**Background**

Survey crews map pipelines, power lines and coast from places with no runway and no mains power. They need a VTOL fixed-wing survey drone: it rises straight up from a clearing, flies all day on its wing and lands on the same spot. Pump petrol is available in the field. We plan 24 aircraft a year.

**Goals**

- Take-off mass 150 kg, of which 50 kg is useful load. Fuel counts as useful load; the camera does not.
- Up to 25 kg of survey pods slung under the fuselage, with no retrimming.
- Cruise at 100 km/h for ten hours.
- At least four minutes of hover per flight at full mass.
- Turns at 2 g.
- Vertical landings, usually at 0.5 m/s. After one at 2 m/s the aircraft must fly again without repair, and only its feet may have touched the ground.

**Constraints**

- It works from a pad 7 m by 4.5 m, rotors turning.
- It travels in a van. No piece may be longer than 3 m, and two people rig it with hand tools.
- It carries our camera turret: a 210 mm ball of 3.2 kg, hung by four M4 threads on a 110 by 56 mm rectangle, with a clear view ahead and straight down.
- It stands and flies outdoors, in rain.
- The failure of one data line or one supply branch must not cost control of the aircraft.
- Ground crew can stop all propulsion by hand at the aircraft, and by radio.
- Production cost, without camera and ground station, is to stay under 60,000 euros.

## Design

**Minutes of hover, hours of cruise**

Hover and cruise want different machines. At 150 kg the weight is 1470 N. Four rotors carry 368 N each, and at 1860 rpm and 26 N m each takes 5.1 kW at the shaft. Cruise should need about 4 kW at the propeller. Ten hours of that is 40 kWh. Lithium packs of 8 kg hold 1.33 kWh, so batteries alone would weigh 240 kg. An engine that also powered the hover would have to supply over 20 kW for a few minutes a day.

So I split the work: two 12-cell packs in series lift the aircraft, and an 18 kW petrol twin with a pusher propeller flies it. In hover the packs give 260 A from 30 Ah, which lasts 6.9 minutes. In cruise a charger returns 7 A, so they refill in a little over four hours.

Tilting the lift rotors would save the pusher. But rotors sized for 1470 N would then loaf at under 100 N, and each tilt joint would be one more way to lose the aircraft. Fixed rotors, parked along their booms, need only a motor and a speed controller each. The motors are direct-drive, rated at 26 N m and 50 N m peak. Hover uses the whole rating, and the peak leaves 1.9 times the hover thrust for control.

The lift rotors are stock 56 inch propellers. With 40 inch ones, power would rise by the ratio of diameters, to about 7 kW each. They stand 2112 mm apart across and 1980 mm fore and aft. The 28 inch pusher then clears the rear discs by about 50 mm.

**Hanging four rotors on a wing**

The wing has 2.35 m² on a 6 m span. At 100 km/h and full mass it needs a lift coefficient of 1470 / (473 × 2.35) = 1.3, which is the edge of the stall. At 120 km/h it needs 0.92. More area would cure that, but a longer span crowds the pad and more chord costs mass and drag. So it flies at 120 km/h, or 111 km/h with the tank dry.

Material is where the cost limit bites. Moulded carbon sandwich would be lightest, but at 24 aircraft a year it means many moulds and long hand work. I form the skins from polycarbonate sheet, 1 to 2 mm thick, over plywood ribs and frames, with aluminium tube for spars and booms. Plywood is cut from a file by laser or router and needs no tooling. Forming asks for shells that part at their widest line, so they lift off the tool. Nylon powder printing makes the wing tips, tail roots, elbows and servo hatches, whose shapes would otherwise each need a mould. The tank hatch is PET, because petrol cracks polycarbonate.

The wings part 600 mm from the centreline. A 7075 joiner tube, 45 × 4 mm, reaches 265 mm into each spar. With lift spread evenly at 245 N/m, the joint sees 245 × 2.4² / 2 = 706 N m per g. On 4860 mm³ that is 145 MPa, or 290 MPa at 2 g, against a yield of some 500. Shear pins take the twist, and a self-mating connector carries current and data.

Each boom is a 40 × 50 × 2 mm aluminium box under the outer wing, held by four M8 bolts. At peak thrust a front rotor pulls 708 N at 910 mm from the nearest bolt: 644 N m. The bare box, with its bolt holes, would see about 165 MPa nominal and roughly three times that at a hole's edge. Bonded doublers, 3 mm above and 4 mm below, bring the nominal stress there to about 75 MPa, and a hole's edge to 225, against some 275 for 6061. Where they end, the plain box sees 112 MPa; fatigue is still to be worked out.

A plain tailplane between the booms would lie in the pusher's wash. An inverted V with a flat top stands above most of it, braces both booms and needs no separate fins. Its four ruddervators and the two ailerons use six equal servos rated at 3 N m. An aileron 1128 × 70 mm at 120 km/h needs about 1.1 N m, taking a hinge coefficient of 0.3. The links are one to one.

**Feet, fuel and wires**

The front leg is one 7075 leaf, 12 mm thick and 56 mm wide at the root, clamped between rubber pads so that no hole weakens it. It gives 33 N/mm a foot and 71 mm of travel at 2 m/s. That is 2340 N on a lever of 258 mm and 1344 mm³: 450 MPa, just inside its yield. The rear leg is a tempered steel tube, 28 × 2 mm, set wide for stability.

The tank holds 32 litres and sits at the balance point, with four hard points under it for pods, so neither load should shift the trim much. It is rotation-moulded HDPE: one hollow piece with a cheap mould. Tank, floor and hatch come down together after six screws. A 12 mm plywood wall keeps the tank away from packs and busbars.

Lift current runs through a 400 A fuse and a contactor to copper busbars, then through the wing to the booms. Two CAN buses run separately. Every speed controller hangs on both; upper ruddervators are on one, lower on the other, and the two ailerons are split the same way. Each 24 V branch has its own fuse. Engine, motors, servos, packs and autopilot are bought; the turret is given.

Frames, webs and floors slot together first, then come spars, harness, belly and deck. The tank goes in from below, followed by legs and engine. Each boom is wired and tested open before its upper shell goes on. In the field the wings slide on and lock with one T-handle screw each, the booms plug in and take four bolts each, and the tail slides into two sleeves with a bolt each. Lift packs come out through the front hatch; pump and tank couplings are reached through the rear one.

**What holds and what doesn't**

- Take-off mass and useful load: missed. I allowed 100 kg empty, but my estimate, still to be weighed, is about 115 kg. At 150 kg that leaves 35 kg: 23 kg of fuel and 12 kg of pods, not 25. The heavier rear leg and second feeds will take more from the pods. This is the price of sheet, plywood and aluminium. Is that enough, or will the buyer pay for carbon?
- Trim with pods: to be tested.
- Cruise at 100 km/h: missed, even with the tank dry; at full mass 120 km/h is a fifth above the stall. Does the buyer accept that, or want a heavier wing of 3.4 m² (2.35 × 1.2²)?
- Ten hours: missed, at best by a little. 22 kg of petrol at 0.5 kg/kWh gives 44 kWh, or 11 hours at 4 kW. But refilling the packs (0.74 kW for 4.3 hours) and the 24 V supply (0.18 kW) take at least 5 kWh of it, which leaves about 9.7 hours. And 4 kW assumes a lift-to-drag ratio of about 17, which is hopeful with a bare engine and fixed legs. It must start with 23 kg, which at 0.745 kg a litre takes 31 of the tank's 32 litres: (46 − 5) / 4 = 10.2 hours at best. The generator's losses could use up that margin, so flight must confirm both 4 kW and 0.5 kg/kWh. If it doesn't, engine and legs need fairings, or the tank must grow.
- Hover: met by calculation at 150 kg, with 6.9 minutes to empty packs, or 5.5 with a fifth held back.
- Turns at 2 g: missed at full mass and 120 km/h, where the wing would need a lift coefficient of 1.84 and stalls; such a turn takes more than the 141 km/h at which it stalls (100 × √2). The autopilot limits its bank so that the speed stays a tenth above the stall: at 120 km/h that is (120 / 110)² = 1.19 g, or 33° of bank. Does the buyer accept 2 g only from 155 km/h (141 × 1.1), or want 3.95 m² of wing (2.35 × 2 × (110 / 120)²)? The joiner's plain tube holds; the screw holes in joiner and spars must still be calculated, with fatigue. Glue joints and thin skins are to be tested. The control surfaces have no mass balance, so flutter needs a test too.
- Landing at 2 m/s: missed. The front leaf springs back from a straight drop, with little in hand: 450 of some 500 MPa. Drag on its feet has yet to be added. At the rear I estimate 2.4 kN a foot on a 537 mm lever and 992 mm³, or 1300 MPa, so the tube takes a set above roughly 1.3 m/s. With drag on the feet the rear screws would also crush their plywood seats. The rear leg must become a heavier leaf on metal-backed seats, sized for 2 m/s with drag. With a blade down the pusher would stand only 82 mm off the ground and could strike, so before touchdown the autopilot stops the engine, and the starter turns the pusher level by the engine's Hall encoder. Even 30° off level its tips stand 260 mm up.
- Pad: met for size, 6.0 m by 3.82 m with rotors turning. That leaves 0.5 m at each wing tip and 0.34 m fore and aft for landing error, which is to be tested.
- Van: met with the rotors off; the longest piece is a boom of 2.58 m. Rigging by two people is to be tested.
- Turret: met. It hangs on its four threads under the nose, 197 mm clear of the ground. Its lenses end 349 mm up and look ahead under a keel above 364 mm; nothing lies below them.
- Rain: foam seals and drain holes are there; to be tested.
- Single faults: missed. In hover one fuse and one contactor feed all four rotors. The two packs must become 24-cell ones of half the capacity, each with its own fuse, contactor and isolated feed to every speed controller. One alone then hovers for half of the 6.9 minutes, if its cells bear the full 260 A. Once the pusher stops for landing, one backup battery alone would feed the 24 V branches, so there are two, each with its own fuse and diode; the second lies under the avionics tray. Both buses and both 5 V supplies still reach the autopilot by one lead and plug, which must become two. With that second lead, the two buses and separate fuses are meant to cover single faults on the wing; to be tested.
- Stop: missed by hand; by radio to be tested. Button and radio can each open the contactor and cut the engine. Each must open the second feed's contactor too, by a line of its own, so that one lost line can't drop both feeds. The button on the nose is reached from ahead between the front discs, but the hand comes within about 0.2 m of a blade's path, so radio is the first choice. The button must move to the outer wing, over a metre from the discs and clear of the compass in the tip. Its leads still need a way through the wing's connector: three stop lines take six contacts and the two buses eight, but it has only twelve for signals.
- Cost: not costed; parts and labour must be priced before release. Formed skins, file-cut plywood, drawn tube and equal servos throughout serve it.

The model that follows still lacks the moved button, the second feeds, the autopilot's second lead and the heavier rear leg; its release waits for these four, and for the open sums, the tests and the buyer's answers.

design.py (build123d, millimetres) builds the pieces and their assembly, and ends with product, the parts list, where each made piece names the folder of its shop programs. Its other words: bodies: what moves as one, the first standing still; joins: how the copies of a body hold; joints: a tree, each at 0 in the pose drawn; loops: pins that close a linkage; cables: drawn only; order: each copy with the way it comes from, and how far; show: about six seconds of the product at work; yearly: how many are made in a year; spec: the ratings, loads, sizes and flows of such a product; drives: what moves each axis; tools: tool points with their payload; balances: it walks, flies, swims or balances. Part 1 of 6:

FILE: design.py
import math
from bisect import bisect
from functools import cache
from itertools import accumulate

from build123d import *

# x runs to the left wing tip, y aft, z up. A "hand" is 1 on the left and -1 on the right; a "side" is 1 above a parting and -1 below.

HANDS = SIDES = (1, -1)
BOND = 0.1  # glue between two faces
SEAM = 0.15 / 2  # a half shell ends this far from its parting
RIM = 0.2  # the curved face of a fuselage or boom shell begins this far from its parting
EDGE_STEP = 0.4  # half the room inside a trailing edge
TRIM_R = 4  # corners of routed openings
PANEL, HEAVY_PANEL, RIB = 6, 12, 4
CLEAR = {3: 3.4, 4: 4.5, 6: 6.6, 8: 9}
TAPPING_PILOT, TAPPING_CLEAR = 2.3, 3.2
CROSS_HOLE, FISHPLATE_HOLE = 6.2, 8.2
WASHERS = {4: (9, 4.3, 0.8), 6: (12, 6.4, 1.6)}  # ISO 7089: outside, bore, thickness
COUNTERSUNK_HEAD = 13.44  # ISO 10642 M6

# Fuselage. Rows: y, half width at foot and top of the side wall, keel, foot and top of the side wall, crown
CHORD_Z = 578  # the wing's chord plane, and the parting of belly, deck and hatch
NOSE_Z = 470  # tip of the nose
HULL_WALL, BELLY_DRAFT = 2, 0.046
HULL_CORNERS = {1: 42, -1: 55}
NOSE_JOINT_Y, HATCH_JOINT_Y, HULL_END_Y = -1110, -330, 530
MID_BODY = (222, 227, 341, NOSE_Z, CHORD_Z, 635)
HULL = [
    (-1455, 0, 0, NOSE_Z, NOSE_Z, NOSE_Z, NOSE_Z),
    (-1440, 34, 32, 448, NOSE_Z, 477, 494),
    (-1400, 73, 69, 422, NOSE_Z, 495, 524),
    (-1320, 128, 123, 389, NOSE_Z, 530, 564),
    (-1220, 174, 173, 364, NOSE_Z, 562, 595),
    (NOSE_JOINT_Y, 203, 208, 350, NOSE_Z, CHORD_Z, 616),
    (-1010, 216, 221, 343, NOSE_Z, CHORD_Z, 628),
    (-880, *MID_BODY),
    (HATCH_JOINT_Y, *MID_BODY),
    (100, *MID_BODY),
    (300, 214, 219, 347, NOSE_Z, CHORD_Z, 634),
    (430, 186, 191, 354, NOSE_Z, CHORD_Z, 623),
    (550, 140, 145, 363, NOSE_Z, CHORD_Z, 601),
]
HATCH_GAP, STUB_GAP = 0.5, 0.5
SEAL_T, SEAL_ROOM = 3, 2  # foam strip under the hatches, free and fitted
HATCH_SCREWS_Y, HATCH_SCREW_Z = (-830, -533), 566
HATCH_TAB = (30, 8, 556, 604)  # long, thick, from z, to z
ANTENNA_Y, ANTENNA_HEIGHT = -55, 108
PITOT_Y, PITOT_D, PITOT_MAST, PITOT_PROBE = -1345, 8, (-20, 13), 68
PITOT_BOSS = (40, 14)  # diameter, depth under the outer face
REAR_HATCH, REAR_HATCH_GAP = ((-124, 124), (323, 505)), 1.3  # over the engine bay
LEDGE_T, LEDGE_OUT, LEDGE_IN = 12, 12, (10, 19)  # under the deck, and under the hatch at its sides and ends
REAR_HATCH_SCREWS, REAR_SEAL = (120, 156), (2, 6)  # the seal lies so far inside the opening
DRAIN_D, DRAINS = 10, [(0, -800), (0, -360), (0, 325), (60, 490), (-60, 490)]  # the last two let air out of the engine bay
# Fittings in the skin: y, and which point of the section from the parting down
STOP_AT, FILLER_AT, VENT_AT = (-1235, 3), (252, 1), (-200, 4)  # all on the right side
FITTING_D, FITTING_NUT, VENT_D = 16, (24, 8), 12  # M16 x 1.5; flats and height of its nut
STOP_BOSS, STOP_WELL = (54, 22), (38, 18)  # diameter, depth under the outer face

# Inside the fuselage
NOSE_FRAME_Y, BATTERY_FRAME_Y, GEAR_FRAME_Y, WING_FRAME_Y = -1293, -1040, -777, 304  # front faces
HATCH_FRAME_Y, END_FRAME_Y = HATCH_JOINT_Y - HEAVY_PANEL / 2, HULL_END_Y - HEAVY_PANEL
FRAME_RIM, SLOT_R = 24, 1.55  # a slot runs on past its tab by its corner radius
FLOOR_Z = 382
ON_FLOOR, UNDER_FLOOR = FLOOR_Z, FLOOR_Z - PANEL
FLOOR_TAB, FLOOR_TABS_X = 40, (-125, 0, 125)
WEB_X, WEB_T, WEB_Z = 167, 3, (367, 450, 626)  # inner face; foot, top in the bays, top at the wing
WEB_TAB_Z = (470, 560)
KNEE_Z, KNEE = 515, (72, 232)  # the webs rise to brace the gear frame; length at its top and at its foot
WEB_HOLES_Y, WEB_HOLE_Z, WEB_HOLE_D = (-240, -110, 140), 490, 90
WEB_HOSES = {"filler": ((FILLER_AT[0], 551), 28), "vent": ((VENT_AT[0], 604), 14)}  # place in (y, z), diameter
SILL_Z, SILL_X, SILL_END_Y, SILL_HOLE = 570, 185, -70, (202, 14)  # underside, inner edge beside the hatch, end on the web, x and diameter of the vent's hole
HANGER = (36, 110, 22, 12)  # radius round the spar, drop, radius of the foot, thickness
# Cables and hoses between web and skin
LANE_X = 190
LANE_Z = {"A": 546, "B": 538, "plus": 520, "minus": 500, "engine": 460, "turret": 552, "stop": 544, "total": 536, "static": 528}
SHELF_Z, SHELF_WIDTH, SHELF_TAB = 480, 170, 100
FIREWALL_T = 3
FIREWALL_SCREWS = [(h * 124, z) for h in HANDS for z in (480, 560)]
FIREWALL_PORTS = {"generator": (52, 556), "engine": (0, 556), "fuel": (-45, 556)}
PORT_D = 14
T_NUTS = {4: (5.5, 5.5, 15, 1.2), 6: (7.5, 9, 19, 1.5)}  # diameter and length of the barrel, diameter and thickness of the flange
TANK = ((-160, 160), (-316, 300), (FLOOR_Z, 560))  # 32 litres, for 23 kg of petrol and air over it
TANK_WALL, TANK_R = 3.5, 20
TANK_NECK_D, TANK_NECK_Y, TANK_NECK_Z, TANK_MOUTH_D = 42, FILLER_AT[0], 574, 25  # on top, where its hoses are uncoupled through the rear hatch
TANK_BEADS_Y, TANK_BEAD, TANK_CHANNEL = (-200, -65, 55, 190), (36, 8), 90  # diameter, depth; the bottom beads leave a channel along the middle
SUMP_AT, SUMP_D, SUMP_HOLE = (0, -10), 14, 40  # drain valve, and its way through floor and hatch
CLUNK, CLUNK_AT = (20, 20), (0, 30)
# The tank, its floor and the hatch under it come out downward as one, after six screws
TANK_FLOOR_GAP, TANK_HATCH_GAP = 1, 1.3
TANK_FLOOR_X = WEB_X - TANK_FLOOR_GAP
TANK_BAY_Y = (HATCH_FRAME_Y + HEAVY_PANEL, WING_FRAME_Y)
TANK_HATCH = ((-194, 194), (HATCH_JOINT_Y, WING_FRAME_Y + PANEL / 2))  # the belly's opening
TANK_EARS_Y, TANK_EAR, TANK_SCREW_X = (-220, -5, 210), (191, 60), 181  # the floor's ears reach through the webs; x of their ends, length
TANK_RAIL_X, TANK_RAIL_TABS_Y = 196, (-112, 102)
TANK_FLOOR_HOLES_Y = ((-295, -215), (-170, -40), (45, 160), (215, 275))
CHOCK, CHOCK_X, CHOCK_Y, CHOCK_PEGS = (60, 0.2), 105, TANK_BEADS_Y[-1], (6, 30)  # length, play in the bead; diameter and pitch
HARD_POINT, HARD_POINT_HOLE = (16, 32), 25  # square bar; cargo hangs here, round the centre of mass
HARD_POINTS = [(h * (TANK_FLOOR_X - HARD_POINT[0] / 2), y) for h in HANDS for y in TANK_BEADS_Y[::3]]
# Front faces of the bearers between the tank's floor and hatch; two of them lie against the hard points
BEARERS_Y = {"Tank bearer": (-318, TANK_BEADS_Y[0] + HARD_POINT[0] / 2 + BOND, 20), "Cargo bearer": (TANK_BEADS_Y[-1] - HARD_POINT[0] / 2 - BOND - RIB,),
             "Rear bearer": (290,)}
TANK_STRAPS_Y, STRAP = (-130, 120), (25, 1.5)
PACK, PACK_X, PACK_Y, PACK_STRAPS_Y = (150, 244, 125), 76, -908, (-970, -850)
PACK_SOCKET, PACK_SOCKETS = (20, 12), [(x, 102) for x in (-36, 36)]
BACKUP, BACKUPS_AT = (46, 140, 50), [(130, -690), (-136.5, -446)]  # the first also cranks the engine; the second lies under the tray
BUSBAR, BUSBARS_Y, BUSBAR_PITCH, INSULATOR = (116, 22, 3), {"plus": -606, "minus": -570}, 44, (24, 30)
BUSBAR_Z = FLOOR_Z + INSULATOR[1]
# Crimp lugs for M6: width and thickness of the palm, diameter of the barrel, its place along the bar from the screw, its end
FEED_LUG, MAIN_LUG, CHARGE_LUG = (17, 3.5, 12, 12, 34), (20, 3.5, 14, 16, 31), (11, 1.2, 5.5, 14, 16)
ON_BUSBAR = BUSBAR_Z + BUSBAR[2]
FEED_Z = ON_BUSBAR + FEED_LUG[2] / 2
COVER, COVER_WALL, COVER_Y = (172, 72, 70), 2, sum(BUSBARS_Y.values()) / 2
MAIN_D, FEED_D, BRANCH_D, PHASE_D, CHARGE_D = 12, 10, 8, 7, 4  # cables of 50, 35, 16, 10 and 2.5 mm2
TRAY, TRAY_Y, TRAY_POSTS = (310, 200, 2), -446, (280, 176)  # behind fuses, contactor and busbars, which stay in reach
POST = (12, 100)
DAMPER = (20, 20)
TRAY_Z = FLOOR_Z + POST[1] + DAMPER[1]
ON_TRAY = TRAY_Z + TRAY[2]
BOARD, BOARD_AT, BOARD_HOLES = (140, 120, 1.6), (-62, TRAY_Y), (130, 110)
BOARD_CORNER, STANDOFF, STANDOFF_D = 3, 8, 4.2
BOARD_Z = TRAY_Z + STANDOFF
BOARD_PLUGS = {"B right": (-53, 49), "A right": (-41, 49), "engine": (-20, 49), "autopilot": (8, 49), "A left": (30, 49), "B left": (42, 49),
               "stop": (-48, -50), "coils": (-30, -50), "turret": (-14, -50), "radio": (-2, -50), "generator": (18, -50), "backup": (48, -50),
               "second backup": (-32, 49)}
ENGINE_BAY_Y = sum(REAR_HATCH[1]) / 2
# Bought boxes with a lug at each end: size, middle, the face that they stand on
UNITS = {
    "Fuse holder": ((44, 70, 30), (-120, -672), ON_FLOOR),
    "Contactor": ((56, 56, 62), (-20, -700), ON_FLOOR),
    "Starter relay": ((34, 50, 36), (40, -680), ON_FLOOR),
    "Rangefinder": ((40, 36, 30), (100, -480), ON_FLOOR),
    "Power unit": ((80, 110, 24), (25, TRAY_Y), ON_FLOOR),
    "Charger": ((80, 110, 24), (-70, TRAY_Y), ON_FLOOR),
    "Engine controller": ((62, 100, 26), (-10, ENGINE_BAY_Y), ON_FLOOR),
    "Fuel pump": ((36, 84, 36), (-82, ENGINE_BAY_Y), ON_FLOOR),
    "Radio": ((50, 76, 20), (112, TRAY_Y + 38), ON_TRAY),
}
LUG = (16, 14, 3)
# These two reach through floor and belly, with their fins in the slipstream: 3.5 W/K each, for 45 W
COOLED, SINK, SINK_FINS = ("Power unit", "Charger"), (70, 96), (12, 1.6, 20)  # count, thickness, height
COVER_LUGS = [(h * (COVER[0] + LUG[1]) / 2, COVER_Y) for h in HANDS]
AUTOPILOT, AUTOPILOT_AT = (46, 90, 30), (48, TRAY_Y + 14)
AIR_DATA, AIR_DATA_AT = (36, 24, 14), (44, TRAY_Y - 78)
LENS_D, FLOOR_DRAIN_AT = 24, (0, -360)
ANTENNA_PORT, ANTENNA_PORT_D = (0, 585), 8  # in the hatch frame, as (x, z)

# Wing, 2.35 m2. With 150 kg it is at the edge of its stall at 100 km/h; it cruises at 120 km/h until the fuel runs low
JOINT_X, TIP_X, HALF_SPAN = 600, 2850, 3000
ROOT_CHORD, TIP_CHORD = 448, 276
SPAR_SHARE = 0.3  # the main spar lies on y = 0
WING_WALL = 1.5
WING_FOIL = {1: (0.112, 0.35, 0.225), -1: (0.048, 0.22, 0.02)}  # height and place of the crest in chords, slope at the trailing edge
# Root fillet: x, leading edge, trailing edge, height above and below the chord plane
STUB = [
    (140, -314, 400, 50, 44), (200, -292, 384, 53, 40), (240, -247, 362, 54, 33), (290, -207, 346, 53, 28), (370, -172, 333, 52, 25), (480, -148, 323, 51, 23),
    (JOINT_X, -SPAR_SHARE * ROOT_CHORD, (1 - SPAR_SHARE) * ROOT_CHORD, WING_FOIL[1][0] * ROOT_CHORD, WING_FOIL[-1][0] * ROOT_CHORD),
]
# Upturned tip: x, leading edge, trailing edge, rise, share of the panel's end thickness
WING_TIP = [(2875, -70, 193, 1, 0.95), (2900, -44, 196, 4, 0.84), (2925, -2, 201, 9, 0.7), (2950, 56, 210, 15, 0.53), (2975, 128, 222, 21, 0.34),
            (HALF_SPAN, 212, 238, 28, 0.12)]
BAND, SPIGOT = 6, 8  # the black rim of each interface rib, and what lies inside the skin
PRINTED_SPIGOT, PRINTED_WALL = 15, 1.7
# A satellite receiver with compass lies under each nylon tip, far from the lift current and with nothing conductive over it
GNSS, GNSS_FLANGE, GNSS_AT, GNSS_SCREWS = (36, 36, 14), (58, 3), (24, 12, -4), 48  # its seat, from the tip's origin
TAPE_T, TAPE_GAP, WING_TAPE, TAIL_TAPE = 0.4, 0.2, 0.035, 0.06  # glass tape inside the leading edges, back to this share of the chord

# Inside the wing. Tubes: diameter, wall, from, to
SPAR_Z = 12
CENTRE_SPAR = (55, 5.2, -JOINT_X + 1, JOINT_X - 1)
JOINER_REACH = 265  # into each spar: six diameters
JOINER = (45, 4, JOINT_X - JOINER_REACH, JOINT_X + JOINER_REACH)
INNER_SPAR = (50, 2.7, JOINT_X + 1, 1570)
JOINER_BORE, JOINER_SEAT = JOINER[0] + 0.1, JOINER_REACH + 2  # both spars are honed so wide and deep for the ground joiner
REDUCER_LENGTH = 120
OUTER_SPAR = (36, 2.5, INNER_SPAR[3] - REDUCER_LENGTH, 2440)
REAR_SPAR_D, REAR_SPAR_WALL = 16, 1.5
STUB_FORMER_X = 400
WING_RIBS_X = (830, 1300, 1540, 1860, 2140, 2420, 2650)
JOINER_SCREW_X, WING_LOCK_X, LOCK_LENGTH = 444, 756, 25
JOINER_NUT, JOINER_NUT_SINK = (9, 14), (13.2, 0.9)  # countersunk rivet nut; mouth of its hole, and how deep its head lies
SHEAR_PINS, SHEAR_PIN, PIN_HOLES, PIN_LEAD = [(-95, 8), (168, 11)], (10, 40), (10.05, 10.15), 1  # holes in the stub and in the panel
# One connector serves wing root and boom. The shear pins enter 8 before its keyed guide, and this 8 before its contacts
CONNECTOR, CONNECTOR_AT, BOOM_CONNECTOR_Y = (72, 24, 24), (86, 14), 80
CONTACTS_X, CONTACT, GUIDE_LENGTH = (-28, -15, 15, 28), (8, 10), 18
EAR_PITCH, EAR_D, EAR_DEPTH = 88, 13, (3, 6)  # its ears lie so far behind its face
BOOM_RIB_T, BOOM_PAD_Y, PAD_FILLET = 22, (-95, 186), 4.5
BOOM_BOLTS_Y, ARCH_TOP = (-80, -48, 148, 174), 25

# Control surfaces, one section for all
FLAP_CHORD, FLAP_NOSE_R, FLAP_WALL = 70, 10, 1
FLAP_BAY, FLAP_GAP, FLAP_RIB, COVE = 378, 6, 8, 6
HINGE_D, BRACKET_T, BRACKET_REACH, BRACKET_NOSE = 4, 5, 26, 6
COVE_WEB_T, COVE_WEB_Y = 3, -13  # a web between each two brackets closes wing and tail ahead of the surface's nose
COVE_RIB_END = BRACKET_REACH + COVE_WEB_Y - COVE_WEB_T / 2 - 2 * BOND  # there the ribs end so far behind the spar
HINGE_BORE, HINGE_WAY = HINGE_D + 0.05, 5  # reamed in the brackets; the rod's way out through wing tip and tail root
HINGE_BUSH, BRACKET_FUNNEL, HINGE_SCREW = (7, HINGE_D + 0.03, FLAP_RIB), 0.7, (2.5, 4)
AILERON_X, AILERON_DROOP = 2274, 5.7
AILERON_HINGES = [(k - 1.5) * FLAP_BAY for k in range(4)]
SWEEP = math.degrees(math.atan((1 - SPAR_SHARE) * (ROOT_CHORD - TIP_CHORD) / (TIP_X - JOINT_X)))
REAR_SPAR_Z = (FLAP_CHORD + BRACKET_REACH) * math.sin(math.radians(AILERON_DROOP))
# A servo lies ahead of the rear spar; x = 0 is the plane of its pushrod
SERVO_AXIS, SERVO_X, SERVO_Y, SERVO_T = (-39, -1), (9, 49), (-30, 10), 20
SERVO_LUG_X, SERVO_LUGS_Y = (17, 19.5), (-34, 14)
ARM, PUSHROD, BALL_D, BALL_WIDTH, HORN_T = 24, 65, 6.6, 5, 6
SERVO_HATCH, SERVO_SKIN_Z = ((-19, 63), (-84, -14), (-14, -11)), -13
SERVO_HATCH_SCREWS = [(x, y) for x in (-14, 58) for y in (-78, -20)]

# Booms. Rows as for the fuselage
BOOM_X, ROTOR_Y = 1056, 990
BOOM_Z = 497  # parting of the shells, and axis of the tail boom
BOOM_WALL = 1.5
BOOM_CORNERS = {1: 11, -1: 14}
BOOM_END_Y, WAIST_Y = 1128, 420
BOOM_WAIST = (36, 33, 486, BOOM_Z, 544, 554)
BOOM = [
    (-1125, 0, 0, BOOM_Z, BOOM_Z, BOOM_Z, BOOM_Z),
    (-1112, 20, 16, 489, BOOM_Z, 514, 524),
    (-1085, 44, 37, 484, BOOM_Z, 549, 562),
    (-1050, 70, 63, 481, BOOM_Z, 573, 586),
    (-ROTOR_Y, 91, 84, 479, BOOM_Z, 581, 594),
    (-930, 74, 68, 480, BOOM_Z, 575, 587),
    (-860, 47, 42, 483, BOOM_Z, 567, 578),
    (-780, 39, 35, 485, BOOM_Z, 565, 576),
    (-610, 38, 34, 486, BOOM_Z, 564, 575),
    (-460, *BOOM_WAIST),
    (460, *BOOM_WAIST),
    (610, 38, 34, 486, BOOM_Z, 564, 575),
    (780, 39, 35, 485, BOOM_Z, 565, 576),
    (860, 47, 42, 482, BOOM_Z, 568, 579),
    (930, 74, 68, 478, BOOM_Z, 576, 588),
    (ROTOR_Y, 91, 84, 474, BOOM_Z, 581, 594),
    (1050, 78, 67, 473, BOOM_Z, 573, 586),
    (1100, 49, 40, 473, BOOM_Z, 540, 555),
    (1140, 23, 21, 473, BOOM_Z, 506, 521),
]
ESC, ESC_Y, ESC_SCREWS, RIVET_NUT, RIVET_NUT_HEAD = (46, 140, 34), 700, (26, 120), (6, 10), 0.5
TAIL_BOOM_D, TAIL_BOOM_WALL = 40, 1.5
SLEEVE_Y, SLEEVE_D, SLEEVE_LENGTH, SLEEVE_BOLT = 1400, 50, 110, 36
SLEEVE_SLIT = (3, 50)  # one each side, so that the cross bolt draws the sleeve onto the boom

# Inside the booms
BEAM, BEAM_WALL, BEAM_Z, BEAM_END = (40, 50), 2, 518, 1010
BEAM_TOP, BEAM_FOOT = BEAM_Z + BEAM[1] / 2, BEAM_Z - BEAM[1] / 2
BEAM_WINDOWS = [(-588, 30, 40), (588, 30, 40)]  # y, wide, long
# A doubler is bonded on each flange of the beam, past all four bolts and the plug's window
DOUBLER_T, DOUBLER_Y, DOUBLER_TAPER = {1: 3, -1: 4}, (-200, 294), (70, 12, 1)  # run of each end; width and thickness at its tip
PAD_Z = BEAM_TOP + DOUBLER_T[1]
BOOM_MATING_Z = BEAM_TOP + RIVET_NUT_HEAD + EAR_DEPTH[1]
BUSH_D, CROSS_BUSH_D, FISHPLATE_BUSH_D, CROSS_BUSH_LENGTH, BUSH_LEAD = 14, 12, 16, BEAM[0] + 0.5, 0.3
# The lower shell is bonded to these formers, and the upper shell screwed to them
FORMERS_Y = {"Boom former": (-390, -215, 305, 390), "Front pod former": (-780,), "Rear pod former": (780,), "Boom nose former": (-1070,), "Boom end former": (1068,)}
FORMER_T, TIP_FORMER_T, POD_FORMER_TOP = 8, 16, 536  # the screws slant where the shells taper
MOUNT, MOUNT_R, MOUNT_PLATE, MOUNT_CHEEK = (92, 120), 24, 7, (5, 22)
# The motor draws its air through two inlets in the pod, three notches in the mount and the vents in its own base
MOUNT_NOTCH, MOUNT_NOTCH_AT, POD_INLET = (42, 9), (27, 30), ((24, 60), 86, 10)  # width, radius; side and end notch from the axis; x, length, radius
MOUNT_BOLTS, MOUNT_BOLT_Z = (-50, 8), 531  # outward from the motor's axis
MOTOR_Z, MOTOR_SCREWS = BEAM_TOP + MOUNT_PLATE, 64
FISHPLATE_T, FISHPLATE_BOLTS = 4, [(875, 505), (985, 505), (1036, BOOM_Z), (1100, BOOM_Z)]
TAIL_STUB_Y, TAIL_BOOM_END_Y = BEAM_END + 3, 1890

# Tail. On a slope x runs down from the corner, and y from the trailing edge
TAIL_TE_Y, TAIL_TOP_X, TAIL_TOP_Z = 2112, 362, 1083
TAIL_TOP_CHORD, TAIL_ROOT_CHORD = 195, 370
TAIL_WALL = 1.2
TAIL_ROOT_WALL = 3  # of the spigot that hands the slope's load to the pod
TAIL_FOIL = (0.066, 0.3, 0.122)
TAIL_INCIDENCE = 3  # top and slopes are set nose down about their spars, so that the ruddervators trim near their middle
SLOPE_LENGTH = math.hypot(BOOM_X - TAIL_TOP_X, TAIL_TOP_Z - BOOM_Z)
SLOPE_ANGLE = math.degrees(math.atan2(TAIL_TOP_Z - BOOM_Z, BOOM_X - TAIL_TOP_X))
ELBOW, ELBOW_STRAIGHT = 70, 35  # from the corner to each panel
SLOPE_END = ELBOW + 2 * FLAP_BAY + FLAP_GAP
TAIL_HINGES = [ELBOW + FLAP_GAP / 2 + k * FLAP_BAY for k in range(3)]
TAIL_SERVOS = [(305, 2.2), (645, 4.3)]  # x, tilt to lie flush with the skin
WING_SERVO_TILT = 10.5
TAIL_POD = [(1738, 26), (1850, 30), (1980, 26), (2070, 15), (2116, 4)]  # y, radius
COLLAR_Y = 1682
# Inside the tail
TAIL_SPAR_Y, TAIL_SOCKET = -FLAP_CHORD - BRACKET_REACH, 38
FRONT_SPAR_D, FRONT_SPAR_SHARE, FRONT_SPAR_X = 12, 0.18, (110, 800)
TAIL_RIBS_X, TAIL_TOP_RIBS_X = (180, 490, 770), (-110, 110)

# Rotors. Rows: radius, leading edge ahead of the blade's axis, chord, pitch angle, thickness, rise of the leading edge
# Stock propellers of 56 and 28 inch, whose tips keep 50 from each other
# A lift rotor hovers at 1860 rpm and 26 N m; the pusher takes 18 kW at 6500 rpm, and 4 kW in cruise
MOTOR_D, MOTOR_HEIGHT = 145, 60
HUB_D, HUB_T, HUB_CIRCLE, PILOT_D, CLAMP_D = 72, 16, 40, 15, 56
HUB_Z = MOTOR_Z + MOTOR_HEIGHT + HUB_T / 2
LIFT_BLADE = [(25, 22, 44, 0, 13, 0), (70, 25, 56, 11, 13, 8), (130, 31, 102, 22, 11, 19), (200, 34, 130, 22, 10, 24), (300, 33, 124, 18, 8, 24),
              (430, 29, 103, 13.5, 6, 23), (560, 24, 78, 10.5, 5, 24), (665, 18, 54, 9, 3.5, 26), (711, 8, 28, 8.5, 2, 28)]
PUSHER_Y, PUSHER_Z, PUSHER_HUB_T, PUSHER_CIRCLE, PUSHER_CLAMP_D, PUSHER_POSE = 903, 437, 24, 50, 68, -2
PUSHER_BLADE = [(25, 20, 40, 0, 20, 0), (70, 20, 46, 30, 16, 10), (130, 24, 62, 34, 11, 15), (210, 23, 59, 25, 7, 11), (280, 17, 46, 19, 5, 7), (332, 11, 32, 16, 3, 4),
                (355, 4, 18, 15, 2, 2)]
CLAMP_T = 4

# Engine
# Each lug of the engine lies between two rubbers on a through bolt, so that it stays captive if they tear
ENGINE_STANDOFF, ISOLATOR, ISOLATOR_SPIGOT, SNUBBER = (20, 56), (32, 12), 20, (34, 8.4, 2)
ENGINE_MOUNTS = [(h * x, z) for h in HANDS for x, z in ((48, 394), (75, 510))]
ISOLATOR_FITTED = ISOLATOR[1] - 1.5  # each rubber is squeezed by an eighth
ENGINE_Y = HULL_END_Y + FIREWALL_T + ENGINE_STANDOFF[1] + SNUBBER[2] + ISOLATOR_FITTED
ENGINE_PLATE = 8
CYLINDERS_Y, CYLINDER_REACH = {1: 742, -1: 766}, 162
FILTER_X, FILTER_Y, FILTER_D, FILTER_Z = 97, 766, 98, (510, 616)
FILTER_PEAK = (56, 10)  # each cap's lip runs out to a peak on the outer side: reach, radius
THROTTLE_Z, THROTTLE_ROD_X, THROTTLE_SWING = 556, -25, 80

# Camera turret
TURRET_Y, TURRET_Z, TURRET_R = -1160, 302, 105
TURRET_DAMPERS, TURRET_BASE_D = (110, 56), 150

# Landing bows: corners as half width and distance down the bow's plane. The front one is a tapered leaf that gives 33 N/mm a foot:
# 1.6 g at the usual sink of 0.5 m/s, and it springs back from 2 m/s, after 71 mm and 440 MPa
LEAF, LEAF_LUG, LEAF_BENDS_R = (56, 25, 12), (10, 3), (115, 900)  # wide at root and foot, thick; its lugs lie between the blocks
LEG, LEG_BEND_R, FOOT_WALL = (28, 2), 115, 3.5  # diameter and wall of the rear one
FEET_R, SHOE_LENGTH, FOOT_DEPTH = [size / 2 + FOOT_WALL for size in (LEAF[2], LEG[0])], 50, 22
GEAR_Z, RAKES = 322, (0, 18.5)
BOW_ROWS = ([(161, 0), (268, 137), (350, GEAR_Z - FEET_R[0])],
            [(230, 0), (480, 72), (590, 220), (617, (GEAR_Z - FEET_R[1]) / math.cos(math.radians(RAKES[1])))])
GEAR_X, BOW_Y = 80, 16  # a bow's middle lies so far behind its frame
GEAR_FACES_Y = (GEAR_FRAME_Y + HEAVY_PANEL, HULL_END_Y + FIREWALL_T)
GEAR_SCREWS_Z = ((395, 497), (395, 470))  # front, rear: drag on the feet twists the blocks
# The leaf has no holes: a cap clamps it in each front block, between two rubber pads squeezed by a tenth
FRONT_BLOCK, FRONT_BLOCK_Z = (24, 92, 28, 9), (30, 90)  # wide, deep at foot, stem and tongue; top of foot and stem over the leaf
LEAF_PAD, LEAF_PAD_FITTED, LEAF_CAP_T, LEAF_SCREWS, LEAF_THREAD = (24, 48, 4), 3.6, 12, 74, 24
LEAF_SLOT, LEAF_SLOT_R = (LEAF[0] + 0.4, LEAF[2] + 2 * LEAF_PAD_FITTED), 4.2
GEAR_BEAM, GEAR_BEAM_BOLT_X, GEAR_PLATE = (25, 3), 140, (36, 25, 6)  # a square tube takes the blocks' tongues to the side webs; side and wall
REAR_BLOCK = (30, 2 * BOW_Y, 16)  # wide, deep over the fork and along the frame
FORK_GAP, FORK_LIP, BOW_BUSH_D, BOW_HOLE = LEG[0] + 0.4, 7, 12, 8.2


# ---------------------------------------------------------------- Sections and lofts

def between(rows, t):
    """The row at t, on curves that pass through the given rows and never overshoot them."""
    steps = [b[0] - a[0] for a, b in zip(rows, rows[1:])]
    rates = [[(v - u) / h for u, v in zip(a, b)] for a, b, h in zip(rows, rows[1:], steps)]
    slopes = [rates[0], *([2 * p * q / (p + q) if p * q > 0 else 0 for p, q in zip(a, b)] for a, b in zip(rates, rates[1:])), rates[-1]]
    k = min(max(bisect([r[0] for r in rows], t) - 1, 0), len(steps) - 1)
    h, s = steps[k], (t - rows[k][0]) / steps[k]
    return [(1 + 2 * s) * (1 - s) ** 2 * a + s * (1 - s) ** 2 * h * p + s * s * (3 - 2 * s) * b + s * s * (s - 1) * h * q
            for a, b, p, q in zip(rows[k], rows[k + 1], slopes[k], slopes[k + 1])]


def evenly(values, steps, count):
    """So many values, equally far apart when measured by the steps between the given ones."""
    run = [0, *accumulate(steps)]
    spots = [(min(bisect(run, s := run[-1] * k / (count - 1)), len(steps)) - 1, s) for k in range(count)]
    return [values[i] + (values[i + 1] - values[i]) * ((s - run[i]) / steps[i]) for i, s in spots]


def curve(points):
    return Edge.make_spline(points, parameters=list(range(len(points))), scale=False)


def skirted(edges, side, skirt):
    """The edges, closed by a skirt with draft that reaches past the parting."""
    a, b = edges[0] @ 0, edges[-1] @ 1
    flare = (a - b).normalized() * (skirt / 10)
    corners = [b, Vector((b - flare).X, (b - flare).Y, -side * skirt), Vector((a + flare).X, (a + flare).Y, -side * skirt), a]
    return Wire([*edges, *(Edge.make_line(p, q) for p, q in zip(corners, corners[1:]))])


def slab(x=(-4000, 4000), y=(-4000, 4000), z=(-4000, 4000)):
    x, y, z = sorted(x), sorted(y), sorted(z)
    return Solid.make_box(x[1] - x[0], y[1] - y[0], z[1] - z[0], Plane((x[0], y[0], z[0])))


def rod(start, way, d, length):
    return Solid.make_cylinder(d / 2, length, Plane(start, z_dir=way))


def beyond_parting(side, **span):
    return slab(z=(side * SEAM, side * 1000), **span)


def pod_row(rows, y):
    tip = rows[0][0]
    return between([(math.sqrt(r[0] - tip), *r[1:]) for r in rows], math.sqrt(y - tip))[1:]


def pod_quarter(rows, corners, y, parting, side):
    """Points of a fuselage's or boom's outer face at y, from the parting to the crown or keel."""
    low, high, keel, foot, top, crown = pod_row(rows, y)
    (x0, x1), (start, end) = (low, high)[::side], ((max(top, parting), crown) if side > 0 else (foot, keel))
    if abs(start - parting) < 0.01:
        x0, start = x1, parting
    p, q = ((16 + (1.6 * size / corners[side]) ** 4) ** 0.25 for size in (x1, abs(end - start)))
    fine = [Vector(x0 + (x1 - x0) * k / 8, y, (start - parting) * k / 8) for k in range(8) if start != parting]
    for k in range(121):
        t = math.pi / 4 * (1 - math.cos(math.pi * k / 120))
        rise = (end - start) * math.sin(t) ** (2 / q)
        fine.append(Vector((x1 + BELLY_DRAFT * min(rise, 0)) * math.cos(t) ** (2 / p) if k < 120 else 0, y, start - parting + rise))
    steps = [b - a for a, b in zip(fine, fine[1:])]
    turns = [0, *(math.radians(a.get_angle(b)) for a, b in zip(steps, steps[1:]))]
    size = sum(s.length for s in steps)
    return evenly(fine, [s.length + 0.22 * size * t for s, t in zip(steps, turns)], 13)


def pod_section(rows, corners, y, parting, side, depth):
    """Half the outline at y, moved into the body by depth, square to its face."""
    here = pod_quarter(rows, corners, y, parting, side)
    behind = pod_quarter(rows, corners, y + 0.05, parting, side) if depth else here
    points = []
    for k, p in enumerate(here):
        along = Vector(-1, 0, 0) if k == len(here) - 1 else here[1] - p if k == 0 else (here[k + 1] - p).normalized() + (p - here[k - 1]).normalized()
        points.append(p + along.cross(behind[k] - p).normalized() * (depth * side) if depth else p)
    points[0] = Vector(points[0].X, points[0].Y, 0)
    return points + [Vector(-p.X, p.Y, p.Z) for p in points[-2::-1]]


def pod(rows, corners, span, parting, sides, depth, count):
    """A fuselage or boom between two values of y, whole or on one side of its parting, which lies on z = 0."""
    first, last = span
    fine = [first + (last - first) * (k / 300) ** 1.5 for k in range(301)]
    sizes = [pod_row(rows, y) for y in fine]
    steps = [math.hypot(v - u, 3 * math.dist(a, b)) for u, v, a, b in zip(fine, fine[1:], sizes, sizes[1:])]
    wires = []
    for k, y in enumerate(evenly(fine, steps, count)):
        halves = [pod_section(rows, corners, y, parting, side, depth) for side in sides]
        if k in (0, count - 1):
            halves = [[Vector(p.X, halves[0][len(points) // 4].Y, p.Z) for p in points] for points in halves]
        if len(sides) == 1:
            left, *middle, right = halves[0]
            rim = Vector(0, 0, sides[0] * RIM)
            wires.append(skirted([curve([left + rim, *middle, right + rim])], sides[0], 10 if depth else 2))
        else:
            upper, lower = halves
            wires.append(Wire([curve(upper), curve([upper[-1], *lower[-2:0:-1], upper[0]])]))
    return Solid.make_loft(wires)


@cache
def nose_body(depth):
    return pod(HULL, HULL_CORNERS, (HULL[0][0] + 1, NOSE_JOINT_Y + 10), NOSE_Z, SIDES, depth, 16)


@cache
def hull_half(side, depth):
    return pod(HULL, HULL_CORNERS, (NOSE_JOINT_Y - 8, HULL_END_Y + 8), CHORD_Z, [side], depth, 26)


def boom_waist(side, depth):
    return pod(BOOM, BOOM_CORNERS, (-WAIST_Y, WAIST_Y), BOOM_Z, [side], depth, 2)


@cache
def boom_half(side, depth):
    pods = [pod(BOOM, BOOM_CORNERS, span, BOOM_Z, [side], depth, 24) for span in ((BOOM[0][0] + 2, -WAIST_Y), (WAIST_Y, BOOM_END_Y + 8))]
    return boom_waist(side, depth) + pods


def frame_outline(skins, y, parting):
    """The room between an upper and a lower face at y, as a face in (x, z)."""
    halves = []
    for side, skin in zip(SIDES, skins):
        points = []
        for k in range(49):
            low, high = 0, 1
            for _ in range(18):
                p = skin.position_at(k / 48, (low + high) / 2)
                low, high = ((low + high) / 2, high) if p.Y < y else (low, (low + high) / 2)
            points.append(Vector(p.X, p.Z + parting))
        halves.append(sorted((points, points[::-1]), key=lambda line: side * line[0].X)[1])
    upper, lower = halves
    right, left = (Vector(min(a.X, b.X, key=abs), parting) for a, b in ((upper[0], lower[-1]), (upper[-1], lower[0])))
    return Face(Wire([curve([right, *upper[1:-1], left]), curve([left, *lower[1:-1], right])]))


def hull_outline(y, sunk=0):
    """Its upper half may be sunk to carry a seal."""
    if y < NOSE_JOINT_Y:
        return frame_outline(nose_body(HULL_WALL + BOND).faces().filter_by(GeomType.BSPLINE).sort_by(Axis.Z)[::-1], y, NOSE_Z)
    return frame_outline([hull_half(side, HULL_WALL + BOND + sunk * (side > 0)).faces()[0] for side in SIDES], y, CHORD_Z)


def skin_seat(rows, rounding, parting, side, hand, y, k):
    """On the outer face of fuselage or boom, at the k-th point from the parting; z points out and x toward the nose."""
    outside, inside = (Vector(hand * p.X, p.Y, p.Z) for depth in (0, 1) for p in pod_section(rows, rounding, y, parting, side, depth)[k:k + 1])
    out = (outside - inside).normalized()
    return Plane(outside, x_dir=Vector(0, -1, 0) + out * out.Y, z_dir=out)


def foil(front, back, height, crest, slope, wall, out):
    """One side of an aerofoil as (y, z), out beyond the inner face of its skin. It ends in a straight wedge."""
    a, b, h = front + wall, back - wall, height - wall
    top, wedge = crest * (b - a), b - a - FLAP_CHORD

    def point(u):
        y = (b - a) * u * u
        if y < top:
            return a + y, h * math.copysign(1.5 * (y / top) ** 0.5 - 0.5 * (y / top) ** 1.5, u)
        if y > wedge:
            return a + y, EDGE_STEP + slope * (b - a - y)
        s = (y - top) / (wedge - top)
        return a + y, h + (EDGE_STEP + slope * FLAP_CHORD - h) * s * s * (3 - 2 * s) + slope * (wedge - top) * s * s * (1 - s)

    points = []
    for k in range(17):
        (y, z), (y0, z0), (y1, z1) = (point(k / 16 + d) for d in (0, -1e-4, 1e-4))
        run = math.hypot(y1 - y0, z1 - z0)
        points.append((y - out * (z1 - z0) / run, z + out * (y1 - y0) / run))
    return points


def ruled(first, last, share):
    return [(p[0] + (q[0] - p[0]) * share, p[1] + (q[1] - p[1]) * share) for p, q in zip(first, last)]


def chord(x):
    return ROOT_CHORD + (TIP_CHORD - ROOT_CHORD) * (x - JOINT_X) / (TIP_X - JOINT_X)


def wing_foil(x, side, out):
    height, crest, slope = WING_FOIL[side]
    ends = (foil(-SPAR_SHARE * c, (1 - SPAR_SHARE) * c, height * c, crest, slope, WING_WALL, out) for c in (ROOT_CHORD, TIP_CHORD))
    return ruled(*ends, (x - JOINT_X) / (TIP_X - JOINT_X))


def stub_foil(x, side, out):
    """The centre wing's section at x. The skin is square to the swept fillet."""
    def section(x, out):
        _, front, back, above, below = between(STUB, x)
        return foil(front, back, above if side > 0 else below, *WING_FOIL[side][1:], HULL_WALL, out)
    points = []
    for p, n, q in zip(section(x, 0), section(x, 1), section(x + 1, 0)):
        n = (n[0] - p[0], n[1] - p[1])
        reach = out * math.hypot(1, (q[0] - p[0]) * n[0] + (q[1] - p[1]) * n[1])
        points.append((p[0] + reach * n[0], p[1] + reach * n[1]))
    return points


def tail_foil(x, side, out):
    height, crest, slope = TAIL_FOIL
    ends = (foil(-c, 0, height * c, crest, slope, TAIL_WALL, out) for c in (TAIL_TOP_CHORD, TAIL_ROOT_CHORD))
    return ruled(*ends, (x - ELBOW) / (SLOPE_LENGTH - ELBOW))


def tail_top_foil(x, side, out):
    return tail_foil(ELBOW, side, out)


def foil_half(section, stations, side, out):
    """Half of a wing or tail through its sections; outside the skin it has a bevelled trailing edge."""
    wires = []
    for x in stations:
        line = [Vector(x, y, side * z) for y, z in section(x, side, out)]
        way, bevel = (line[-1] - line[-2]).normalized(), Vector(0, 1, -side).normalized()
        line[-1] += way * out * math.tan(math.radians(way.get_angle(bevel)) / 2)
        edges = [curve(line), Edge.make_line(line[-1], line[-1] + Vector(0, 1, -side) * (side * line[-1].Z + (1 if out else 5)))]
        wires.append(skirted(edges, side, 2 if out else 10))
    return Solid.make_loft(wires, len(wires) == 2)


@cache
def wing_half(side, out):
    return foil_half(wing_foil, (JOINT_X - 10, TIP_X + 15), side, out)


@cache
def stub_half(side, out):
    return foil_half(stub_foil, [STUB[0][0] + (JOINT_X + 5 - STUB[0][0]) * k / 14 for k in range(15)], side, out)


@cache
def slope_half(side, out):
    return foil_half(tail_foil, (ELBOW - 15, SLOPE_END + 15), side, out)


@cache
def tail_top_half(out):
    return foil_half(tail_top_foil, (ELBOW - TAIL_TOP_X - 15, TAIL_TOP_X - ELBOW + 15), 1, out)


def foil_face(upper, lower):
    above, below = ([Vector(y, side * z) for y, z in points] for side, points in ((1, upper), (-1, lower)))
    return Face(Wire([curve(below), Edge.make_line(below[-1], above[-1]), curve(above[::-1])]))


def outer_face(section, x, wall):
    """The whole section as a face in (y, z)."""
    return foil_face(*(section(x, side, wall) for side in SIDES))


def rib_face(section, x, end, out=-BOND):
    """The room inside the skins as far back as end, as a face in (y, z)."""
    upper, lower = (section(x, side, out) for side in SIDES)
    count = max(bisect(points, (end,)) for points in (upper, lower)) + 1
    return (foil_face(upper[:count], lower[:count]) & slab(x=(-1000, end))).face()


def tapered_slot(a, ra, b, rb):
    """Two circles and their tangents."""
    a, b = Vector(a), Vector(b)
    way = (b - a).normalized()
    lean = (ra - rb) / (b - a).length
    left, right = (way * lean + Vector(-way.Y, way.X) * (s * math.sqrt(1 - lean * lean)) for s in (1, -1))
    return Face(Wire([Edge.make_three_point_arc(a + left * ra, a - way * ra, a + right * ra), Edge.make_line(a + right * ra, b + right * rb),
                      Edge.make_three_point_arc(b + right * rb, b + way * rb, b + left * rb), Edge.make_line(b + left * rb, a + left * ra)]))


def tape_end(section, x):
    """How far back the tape in a leading edge reaches."""
    (front, _), *_, (back, _) = section(x, 1, 0)
    return front + (WING_TAPE if section is wing_foil else TAIL_TAPE) * (back - front)


def tape_room(section, x):
    """A rib's nose is cut back for the tape."""
    return window((-1000, tape_end(section, x) + 1), (-100, 100), 0)


def lightening(section, x, front, back, rim):
    """An opening in a rib between two values of y, which leaves a rim under each skin."""
    def circle(edge, way):
        r = 0
        for _ in range(6):
            top, bottom = (side * between(section(x, side, 0), edge + way * r)[1] for side in SIDES)
            r = min((top - bottom) / 2 - rim, (back - front) / 2 - 1)
        return (edge + way * r, (top + bottom) / 2), r
    return tapered_slot(*circle(front, 1), *circle(back, -1))


def window(x, y, radius=TRIM_R):
    """A rectangle between two values of x and two of y."""
    with BuildSketch() as sketch:
        with Locations(((x[0] + x[1]) / 2, (y[0] + y[1]) / 2)):
            size = abs(x[1] - x[0]), abs(y[1] - y[0])
            RectangleRounded(*size, radius) if radius else Rectangle(*size)
    return sketch.face()


def disc(at, d):
    return Face(Wire.make_circle(d / 2, Plane((*at, 0))))


def around(middle, size):
    return middle - size / 2, middle + size / 2


def corners(size, middle=(0, 0)):
    return [(middle[0] + a * size[0] / 2, middle[1] + b * size[1] / 2) for a in (1, -1) for b in (1, -1)]


def circle_of(d, count, start=0):
    return [(d / 2 * math.cos(a := math.radians(start + 360 * k / count)), d / 2 * math.sin(a)) for k in range(count)]


def through(faces, reach=400):
    """Prisms along z that cut these openings."""
    return [Solid.extrude(face.translate((0, 0, -reach)), (0, 0, 2 * reach)) for face in faces]


def blade(rows, hand):
    """One blade along +X. Hand 1 leads toward +Y, and so turns anticlockwise from above."""
    wires = []
    for k in range(13):
        r, lead, length, pitch, thick, rise = between(rows, rows[0][0] + (rows[-1][0] - rows[0][0]) * (1 - math.cos(math.pi * k / 12)) / 2)
        c, s = math.cos(math.radians(pitch)), math.sin(math.radians(pitch))
        sides = []
        for side in SIDES:
            line = []
            for u in (j / 5 for j in range(6)):
                along, height = length * u * u, side * (thick * 1.3 * u * (1 - u * u) + 0.4 * u) + 0.1 * length * u * u * (1 - u * u) * min(pitch / 8, 1)
                line.append(Vector(r, hand * (lead - along * c - height * s), rise - along * s + height * c))
            sides.append(line)
        wires.append(Wire([curve(sides[0]), Edge.make_line(sides[0][-1], sides[1][-1]), curve(sides[1][::-1])]))
    return Solid.make_loft(wires)


def rear_spar_y(x):
    return (1 - SPAR_SHARE) * chord(x) - (FLAP_CHORD + BRACKET_REACH) * math.cos(math.radians(AILERON_DROOP)) / math.cos(math.radians(SWEEP))


def front_spar_y(x):
    return -(1 - FRONT_SPAR_SHARE) * (TAIL_TOP_CHORD + (TAIL_ROOT_CHORD - TAIL_TOP_CHORD) * (x - ELBOW) / (SLOPE_LENGTH - ELBOW))


def aileron_axis(hand):
    """On the hinge line at mid span, in the wing's frame: x along the hinge, y along the aileron."""
    spar = Pos(hand * AILERON_X, rear_spar_y(AILERON_X), REAR_SPAR_Z)
    return spar * Rot(0, 0, -hand * SWEEP) * Rot(-AILERON_DROOP, 0, 0) * Pos(0, BRACKET_REACH, 0)


def servo_bay(hinge, tilt):
    """On the rear spar ahead of a hinge, turned to lie flush with the lower skin."""
    return hinge * Pos(0, -BRACKET_REACH, 0) * Rot(tilt, 0, 0)


def servo_window(bay, hand, turn=0):
    x, y, _ = SERVO_HATCH
    middle = (bay * Pos(hand * sum(x) / 2, sum(y) / 2, SERVO_SKIN_Z)).position
    return Pos(middle.X, middle.Y) * Rot(0, 0, turn) * window(around(0, x[1] - x[0] + 1.5), around(0, y[1] - y[0] + 1.5))


def hatch_screw_at(hand, y):
    """On the outside of the side wall, z pointing out."""
    low, high = MID_BODY[:2]
    lean = (high - low) / (CHORD_Z - NOSE_Z)
    return Pos(hand * (high - lean * (CHORD_Z - HATCH_SCREW_Z)), y, HATCH_SCREW_Z) * Rot(0, 0, 90 - 90 * hand) * Rot(0, 90 + math.degrees(math.atan(lean)), 0)


def rear_hatch_screws():
    """On the crown, z pointing out; heights count from the chord plane."""
    def seat(x, y):
        before, here, behind = (pod_row(HULL, y + step)[-1] for step in (-1, 0, 1))
        return Pos(x, y, here - CHORD_Z) * Rot(math.degrees(math.atan2(behind - before, 2)), 0, 0)
    return [seat(*at) for at in corners(REAR_HATCH_SCREWS, (0, ENGINE_BAY_Y))]


def pitot_seat(hand):
    return skin_seat(HULL, HULL_CORNERS, NOSE_Z, -1, hand, PITOT_Y, 1)


def stop_seat():
    return skin_seat(HULL, HULL_CORNERS, NOSE_Z, -1, -1, *STOP_AT)


def belly_seat(at):
    return skin_seat(HULL, HULL_CORNERS, CHORD_Z, -1, -1, *at)


@cache
def shell_seat(hand, y):
    """For a screw through a boom's upper shell."""
    near = skin_seat(BOOM, BOOM_CORNERS, BOOM_Z, 1, hand, y, 2)
    point, out = min(boom_half(1, 0).find_intersection_points(Axis(near.origin, near.z_dir)), key=lambda hit: (hit[0] - near.origin).length)
    return Plane(point, z_dir=out)


def hole_at(seat, d, depth):
    return seat.origin, -seat.z_dir, d, depth


def nose_holes():
    return [*(hole_at(pitot_seat(h), PITOT_D + 2 * BOND, HULL_WALL + 4) for h in HANDS), hole_at(stop_seat(), STOP_WELL[0], HULL_WALL + 16)]


def lugs(name):
    size, (x, y), _ = UNITS[name]
    return [(x, y + way * (size[1] + LUG[1]) / 2) for way in (1, -1)]


def bow_corners(end):
    rows, rake = BOW_ROWS[end], RAKES[end]
    down = Vector(0, math.sin(math.radians(rake)), -math.cos(math.radians(rake)))
    return [Vector(-x, 0, 0) + down * s for x, s in rows[::-1]] + [Vector(x, 0, 0) + down * s for x, s in rows]


# ---------------------------------------------------------------- Fuselage shells

def turret_opening():
    return disc((0, TURRET_Y), 2 * TURRET_R + 8)


def sink_openings(gap):
    return [window(*(around(at, size + 2 * gap) for at, size in zip(UNITS[name][1], SINK))) for name in COOLED]


def belly_openings():
    gear = [window(around(h * GEAR_X, FRONT_BLOCK[0] + 3), around(GEAR_FACES_Y[0] + BOW_Y, FRONT_BLOCK[1] + 3)) for h in HANDS]
    return [turret_opening(), *gear, disc(UNITS["Rangefinder"][1], LENS_D), *sink_openings(1.5), window(*TANK_HATCH), *(disc(at, DRAIN_D) for at in DRAINS)]

def belly_holes():
    """Mouth, way, diameter and depth: hatch screws, notches for the centre spar, filler and vent."""
    holes = [((at := Pos(0, 0, -CHORD_Z) * hatch_screw_at(h, y)).position, -Plane(at).z_dir, CLEAR[4], 6) for h in HANDS for y in HATCH_SCREWS_Y]
    holes += [(Vector(h * MID_BODY[1], 0, SPAR_Z), Vector(-h, 0, 0), CENTRE_SPAR[0] + 2, 10) for h in HANDS]
    return holes + [hole_at(belly_seat(FILLER_AT), FITTING_D + 2 * BOND, 10), hole_at(belly_seat(VENT_AT), VENT_D, 10)]


def drills(holes):
    return [rod(at - way * 4, way, d, depth + 4) for at, way, d, depth in holes]


def make_belly():
    with BuildPart() as belly:
        add(hull_half(-1, 0) & beyond_parting(-1, y=(NOSE_JOINT_Y + SEAM, HULL_END_Y)))
        add(through(belly_openings()) + drills(belly_holes()), mode=Mode.SUBTRACT)
        add(hull_half(-1, HULL_WALL), mode=Mode.SUBTRACT)
    return belly.part


TANK_SCREWS = [(h * TANK_SCREW_X, y) for h in HANDS for y in TANK_EARS_Y]


def tank_hatch_holes():
    """Place and diameter: for the drain valve, the hard points and the six screws."""
    return [(SUMP_AT, SUMP_HOLE), *((at, HARD_POINT_HOLE) for at in HARD_POINTS), *((at, WASHERS[6][0] + 2) for at in TANK_SCREWS)]


def make_tank_hatch():
    """Bonded under the tank floor's bearers"""
    with BuildPart() as hatch:
        add(hull_half(-1, 0) & slab(*((low + TANK_HATCH_GAP, high - TANK_HATCH_GAP) for low, high in TANK_HATCH)))
        add(through([disc(*hole) for hole in tank_hatch_holes()]), mode=Mode.SUBTRACT)
        add(hull_half(-1, HULL_WALL), mode=Mode.SUBTRACT)
    return hatch.part


def stub_openings():
    """The belly's side wall, which the lower stub skin butts on, and the joiner's screw."""
    points = []
    for half_step in (0, *range(8, 33)):
        x = MID_BODY[1]
        for _ in range(4):
            _, y, depth = between([(k, *p) for k, p in enumerate(stub_foil(x, -1, HULL_WALL / 2))], half_step / 2)
            low, high = pod_row(HULL, y)[:2]
            x = high + (low - high) * depth / (CHORD_Z - NOSE_Z) + STUB_GAP
        points.append(Vector(x, y))
    wall = Edge.make_spline([points[0] - (0, 50), *points, points[-1] + Vector(-5, 20)])
    ends = [wall @ 1, Vector(180, (wall @ 1).Y), Vector(180, (wall @ 0).Y), wall @ 0]
    return [Face(Wire([wall, *(Edge.make_line(a, b) for a, b in zip(ends, ends[1:]))])), disc((JOINER_SCREW_X, 0), 13)]


@cache
def make_stub_skin(hand):
    with BuildPart() as skin:
        if hand < 0:
            mirror(make_stub_skin(1), about=Plane.YZ)
        else:
            add(stub_half(-1, HULL_WALL) & beyond_parting(-1, x=(195, JOINT_X - BAND - BOND)))
            add(stub_half(-1, 0), mode=Mode.SUBTRACT)
            add(through(stub_openings()), mode=Mode.SUBTRACT)
    return skin.part


def deck_room():
    return [hull_half(1, HULL_WALL), stub_half(1, 0), stub_half(1, 0).mirror(Plane.YZ)]


def make_deck():
    """The fuselage's back and the top of both wing stubs in one skin."""
    room = beyond_parting(1, x=around(0, 2 * (JOINT_X - BAND - BOND)), y=(HATCH_JOINT_Y, HULL_END_Y))
    stub = stub_half(1, HULL_WALL) & room
    with BuildPart() as deck:
        add(hull_half(1, 0) & room)
        add([stub, stub.mirror(Plane.YZ)])
        add(deck_room()[0], mode=Mode.SUBTRACT)
        add(deck_room()[1:], mode=Mode.SUBTRACT)
        add(through([disc((0, ANTENNA_Y), CLEAR[6]), window(*REAR_HATCH)]), mode=Mode.SUBTRACT)
    return deck.part


def make_hatch():
    with BuildPart() as hatch:
        add(hull_half(1, 0) & beyond_parting(1, y=(NOSE_JOINT_Y + HATCH_GAP, HATCH_JOINT_Y - HATCH_GAP)))
        add(hull_half(1, HULL_WALL), mode=Mode.SUBTRACT)
    return hatch.part


def rear_hatch_room(out):
    """The deck's opening, so much larger at its sides and at its ends."""
    return [(low - by, high + by) for (low, high), by in zip(REAR_HATCH, out)]


def rear_hatch_holes(d, depth):
    return [(at.position, -Plane(at).z_dir, d, depth) for at in rear_hatch_screws()]


def make_rear_hatch():
    """Under it lie engine controller, fuel pump and the tank's couplings"""
    with BuildPart() as hatch:
        add(hull_half(1, 0) & slab(*rear_hatch_room([-REAR_HATCH_GAP] * 2)))
        add(hull_half(1, HULL_WALL), mode=Mode.SUBTRACT)
        add(drills(rear_hatch_holes(CLEAR[4], HULL_WALL + 4)), mode=Mode.SUBTRACT)
    return hatch.part


def seal_ring(margin=0):
    outer, inner = (window(*rear_hatch_room([-by] * 2), 12 - by) for by in (REAR_SEAL[0] - margin, REAR_SEAL[1] + margin))
    return through([(outer - inner).face()])[0]


def make_hatch_ledge():
    """Bonded under the deck round its opening, with a groove for the seal"""
    with BuildPart() as ledge:
        add(hull_half(1, HULL_WALL + BOND) & through([window(*rear_hatch_room([LEDGE_OUT] * 2), 10)])[0])
        add(hull_half(1, HULL_WALL + BOND + LEDGE_T), mode=Mode.SUBTRACT)
        add(seal_ring(1) - hull_half(1, HULL_WALL + BOND + SEAL_ROOM), mode=Mode.SUBTRACT)
        add(through([window(*rear_hatch_room([-by for by in LEDGE_IN]))]) + drills(rear_hatch_holes(5, 20)), mode=Mode.SUBTRACT)
    return ledge.part


def make_seal(room):
    """Foam strip under a hatch, at its free thickness"""
    with BuildPart() as seal:
        add(hull_half(1, HULL_WALL + BOND + SEAL_ROOM - SEAL_T) & room)
        add(hull_half(1, HULL_WALL + BOND + SEAL_ROOM), mode=Mode.SUBTRACT)
    return seal.part


def make_stop_boss():
    """Bonded inside the nose cone, it holds the stop button in a well"""
    seat = stop_seat()
    with BuildPart() as boss:
        add(nose_body(HULL_WALL + BOND) & rod(*hole_at(seat, *STOP_BOSS)))
        add([rod(*hole_at(seat, *STOP_WELL)), rod(*hole_at(seat, FITTING_D + 0.3, STOP_BOSS[1]))], mode=Mode.SUBTRACT)
    return boss.part


@cache
def make_pitot_boss(hand):
    """Bonded inside the nose cone, it holds a pitot tube's mast"""
    seat = pitot_seat(1)
    with BuildPart() as boss:
        if hand < 0:
            mirror(make_pitot_boss(1), about=Plane.YZ)
        else:
            add(nose_body(HULL_WALL + BOND) & rod(seat.origin, -seat.z_dir, *PITOT_BOSS))
            add(rod(seat.origin, -seat.z_dir, PITOT_D + 2 * BOND, PITOT_BOSS[1]), mode=Mode.SUBTRACT)
    return boss.part


def make_nose_cone():
    with BuildPart() as nose:
        add(nose_body(0) & slab(y=(-2000, NOSE_JOINT_Y - SEAM)))
        add(nose_body(HULL_WALL), mode=Mode.SUBTRACT)
        add(drills(nose_holes()), mode=Mode.SUBTRACT)
        extrude(turret_opening(), amount=200, dir=(0, 0, -1), mode=Mode.SUBTRACT)
    return nose.part


@cache
def make_hatch_tab():
    """Bonded inside the hatch; it reaches down inside the belly's wall. Its origin is on the chord plane."""
    length, thick, foot, top = HATCH_TAB
    outline = hull_outline(HATCH_SCREWS_Y[1]).translate((0, -CHORD_Z))
    screw = Plane(Pos(0, 0, -CHORD_Z) * hatch_screw_at(1, 0))
    with BuildPart() as tab:
        with BuildSketch(Plane.XZ):
            add(outline)
            add(window((MID_BODY[1] - HULL_WALL - thick, 300), (foot - CHORD_Z, top - CHORD_Z), 0), mode=Mode.INTERSECT)
        extrude(amount=length / 2, both=True)
        add(rod(screw.origin, -screw.z_dir, 5, 20), mode=Mode.SUBTRACT)
    return tab.part


# ---------------------------------------------------------------- Frames and floors, drawn flat

def web_slots(z):
    return [window((h * (WEB_X - BOND), h * (WEB_X + WEB_T + BOND)), (z[0] - SLOT_R, z[1] + SLOT_R), SLOT_R) for h in HANDS]


def floor_slots():
    return [window(around(x, FLOOR_TAB + 2 * SLOT_R), (UNDER_FLOOR - BOND, ON_FLOOR + BOND), SLOT_R) for x in FLOOR_TABS_X]


def shelf_slot():
    return window(around(0, SHELF_TAB + 2 * SLOT_R), (SHELF_Z - BOND, SHELF_Z + PANEL + BOND), SLOT_R)


def lane_slots(*lanes):
    heights = [LANE_Z[lane] for lane in lanes]
    return [window(around(h * LANE_X, 18), (min(heights) - 10, max(heights) + 10), 8) for h in HANDS]


def t_nut_holes(points, d=6):
    return [disc(at, T_NUTS[d][0]) for at in points]


GEAR_SCREWS = [[(h * GEAR_X, z) for h in HANDS for z in heights] for heights in GEAR_SCREWS_Z]
GEAR_BEAM_Z = GEAR_SCREWS_Z[0][1]
FRONT_GEAR_BOLTS = GEAR_SCREWS[0] + [(h * GEAR_BEAM_BOLT_X, GEAR_BEAM_Z) for h in HANDS]


def plate(outline, openings, thick):
    with BuildPart() as flat:
        with BuildSketch():
            add(outline)
            if openings:
                add(openings, mode=Mode.SUBTRACT)
        extrude(amount=thick)
    return flat.part


def make_nose_frame():
    openings = [shelf_slot(), window((-85, 85), (500, 545), 20), window((-80, 80), (412, 464), 20)]
    return plate(hull_outline(NOSE_FRAME_Y), openings, PANEL)


def make_joint_frame(y):
    """A horseshoe over the turret. One lies in the nose, the other in the belly under the hatch's front seal, back to back."""
    openings = [window((-150, 150), (SHELF_Z + PANEL + FRAME_RIM, 580), 30), window(around(0, 2 * TURRET_R + 16), (300, SHELF_Z + PANEL + BOND), 3)]
    return plate(hull_outline(y, SEAL_ROOM), openings, PANEL)
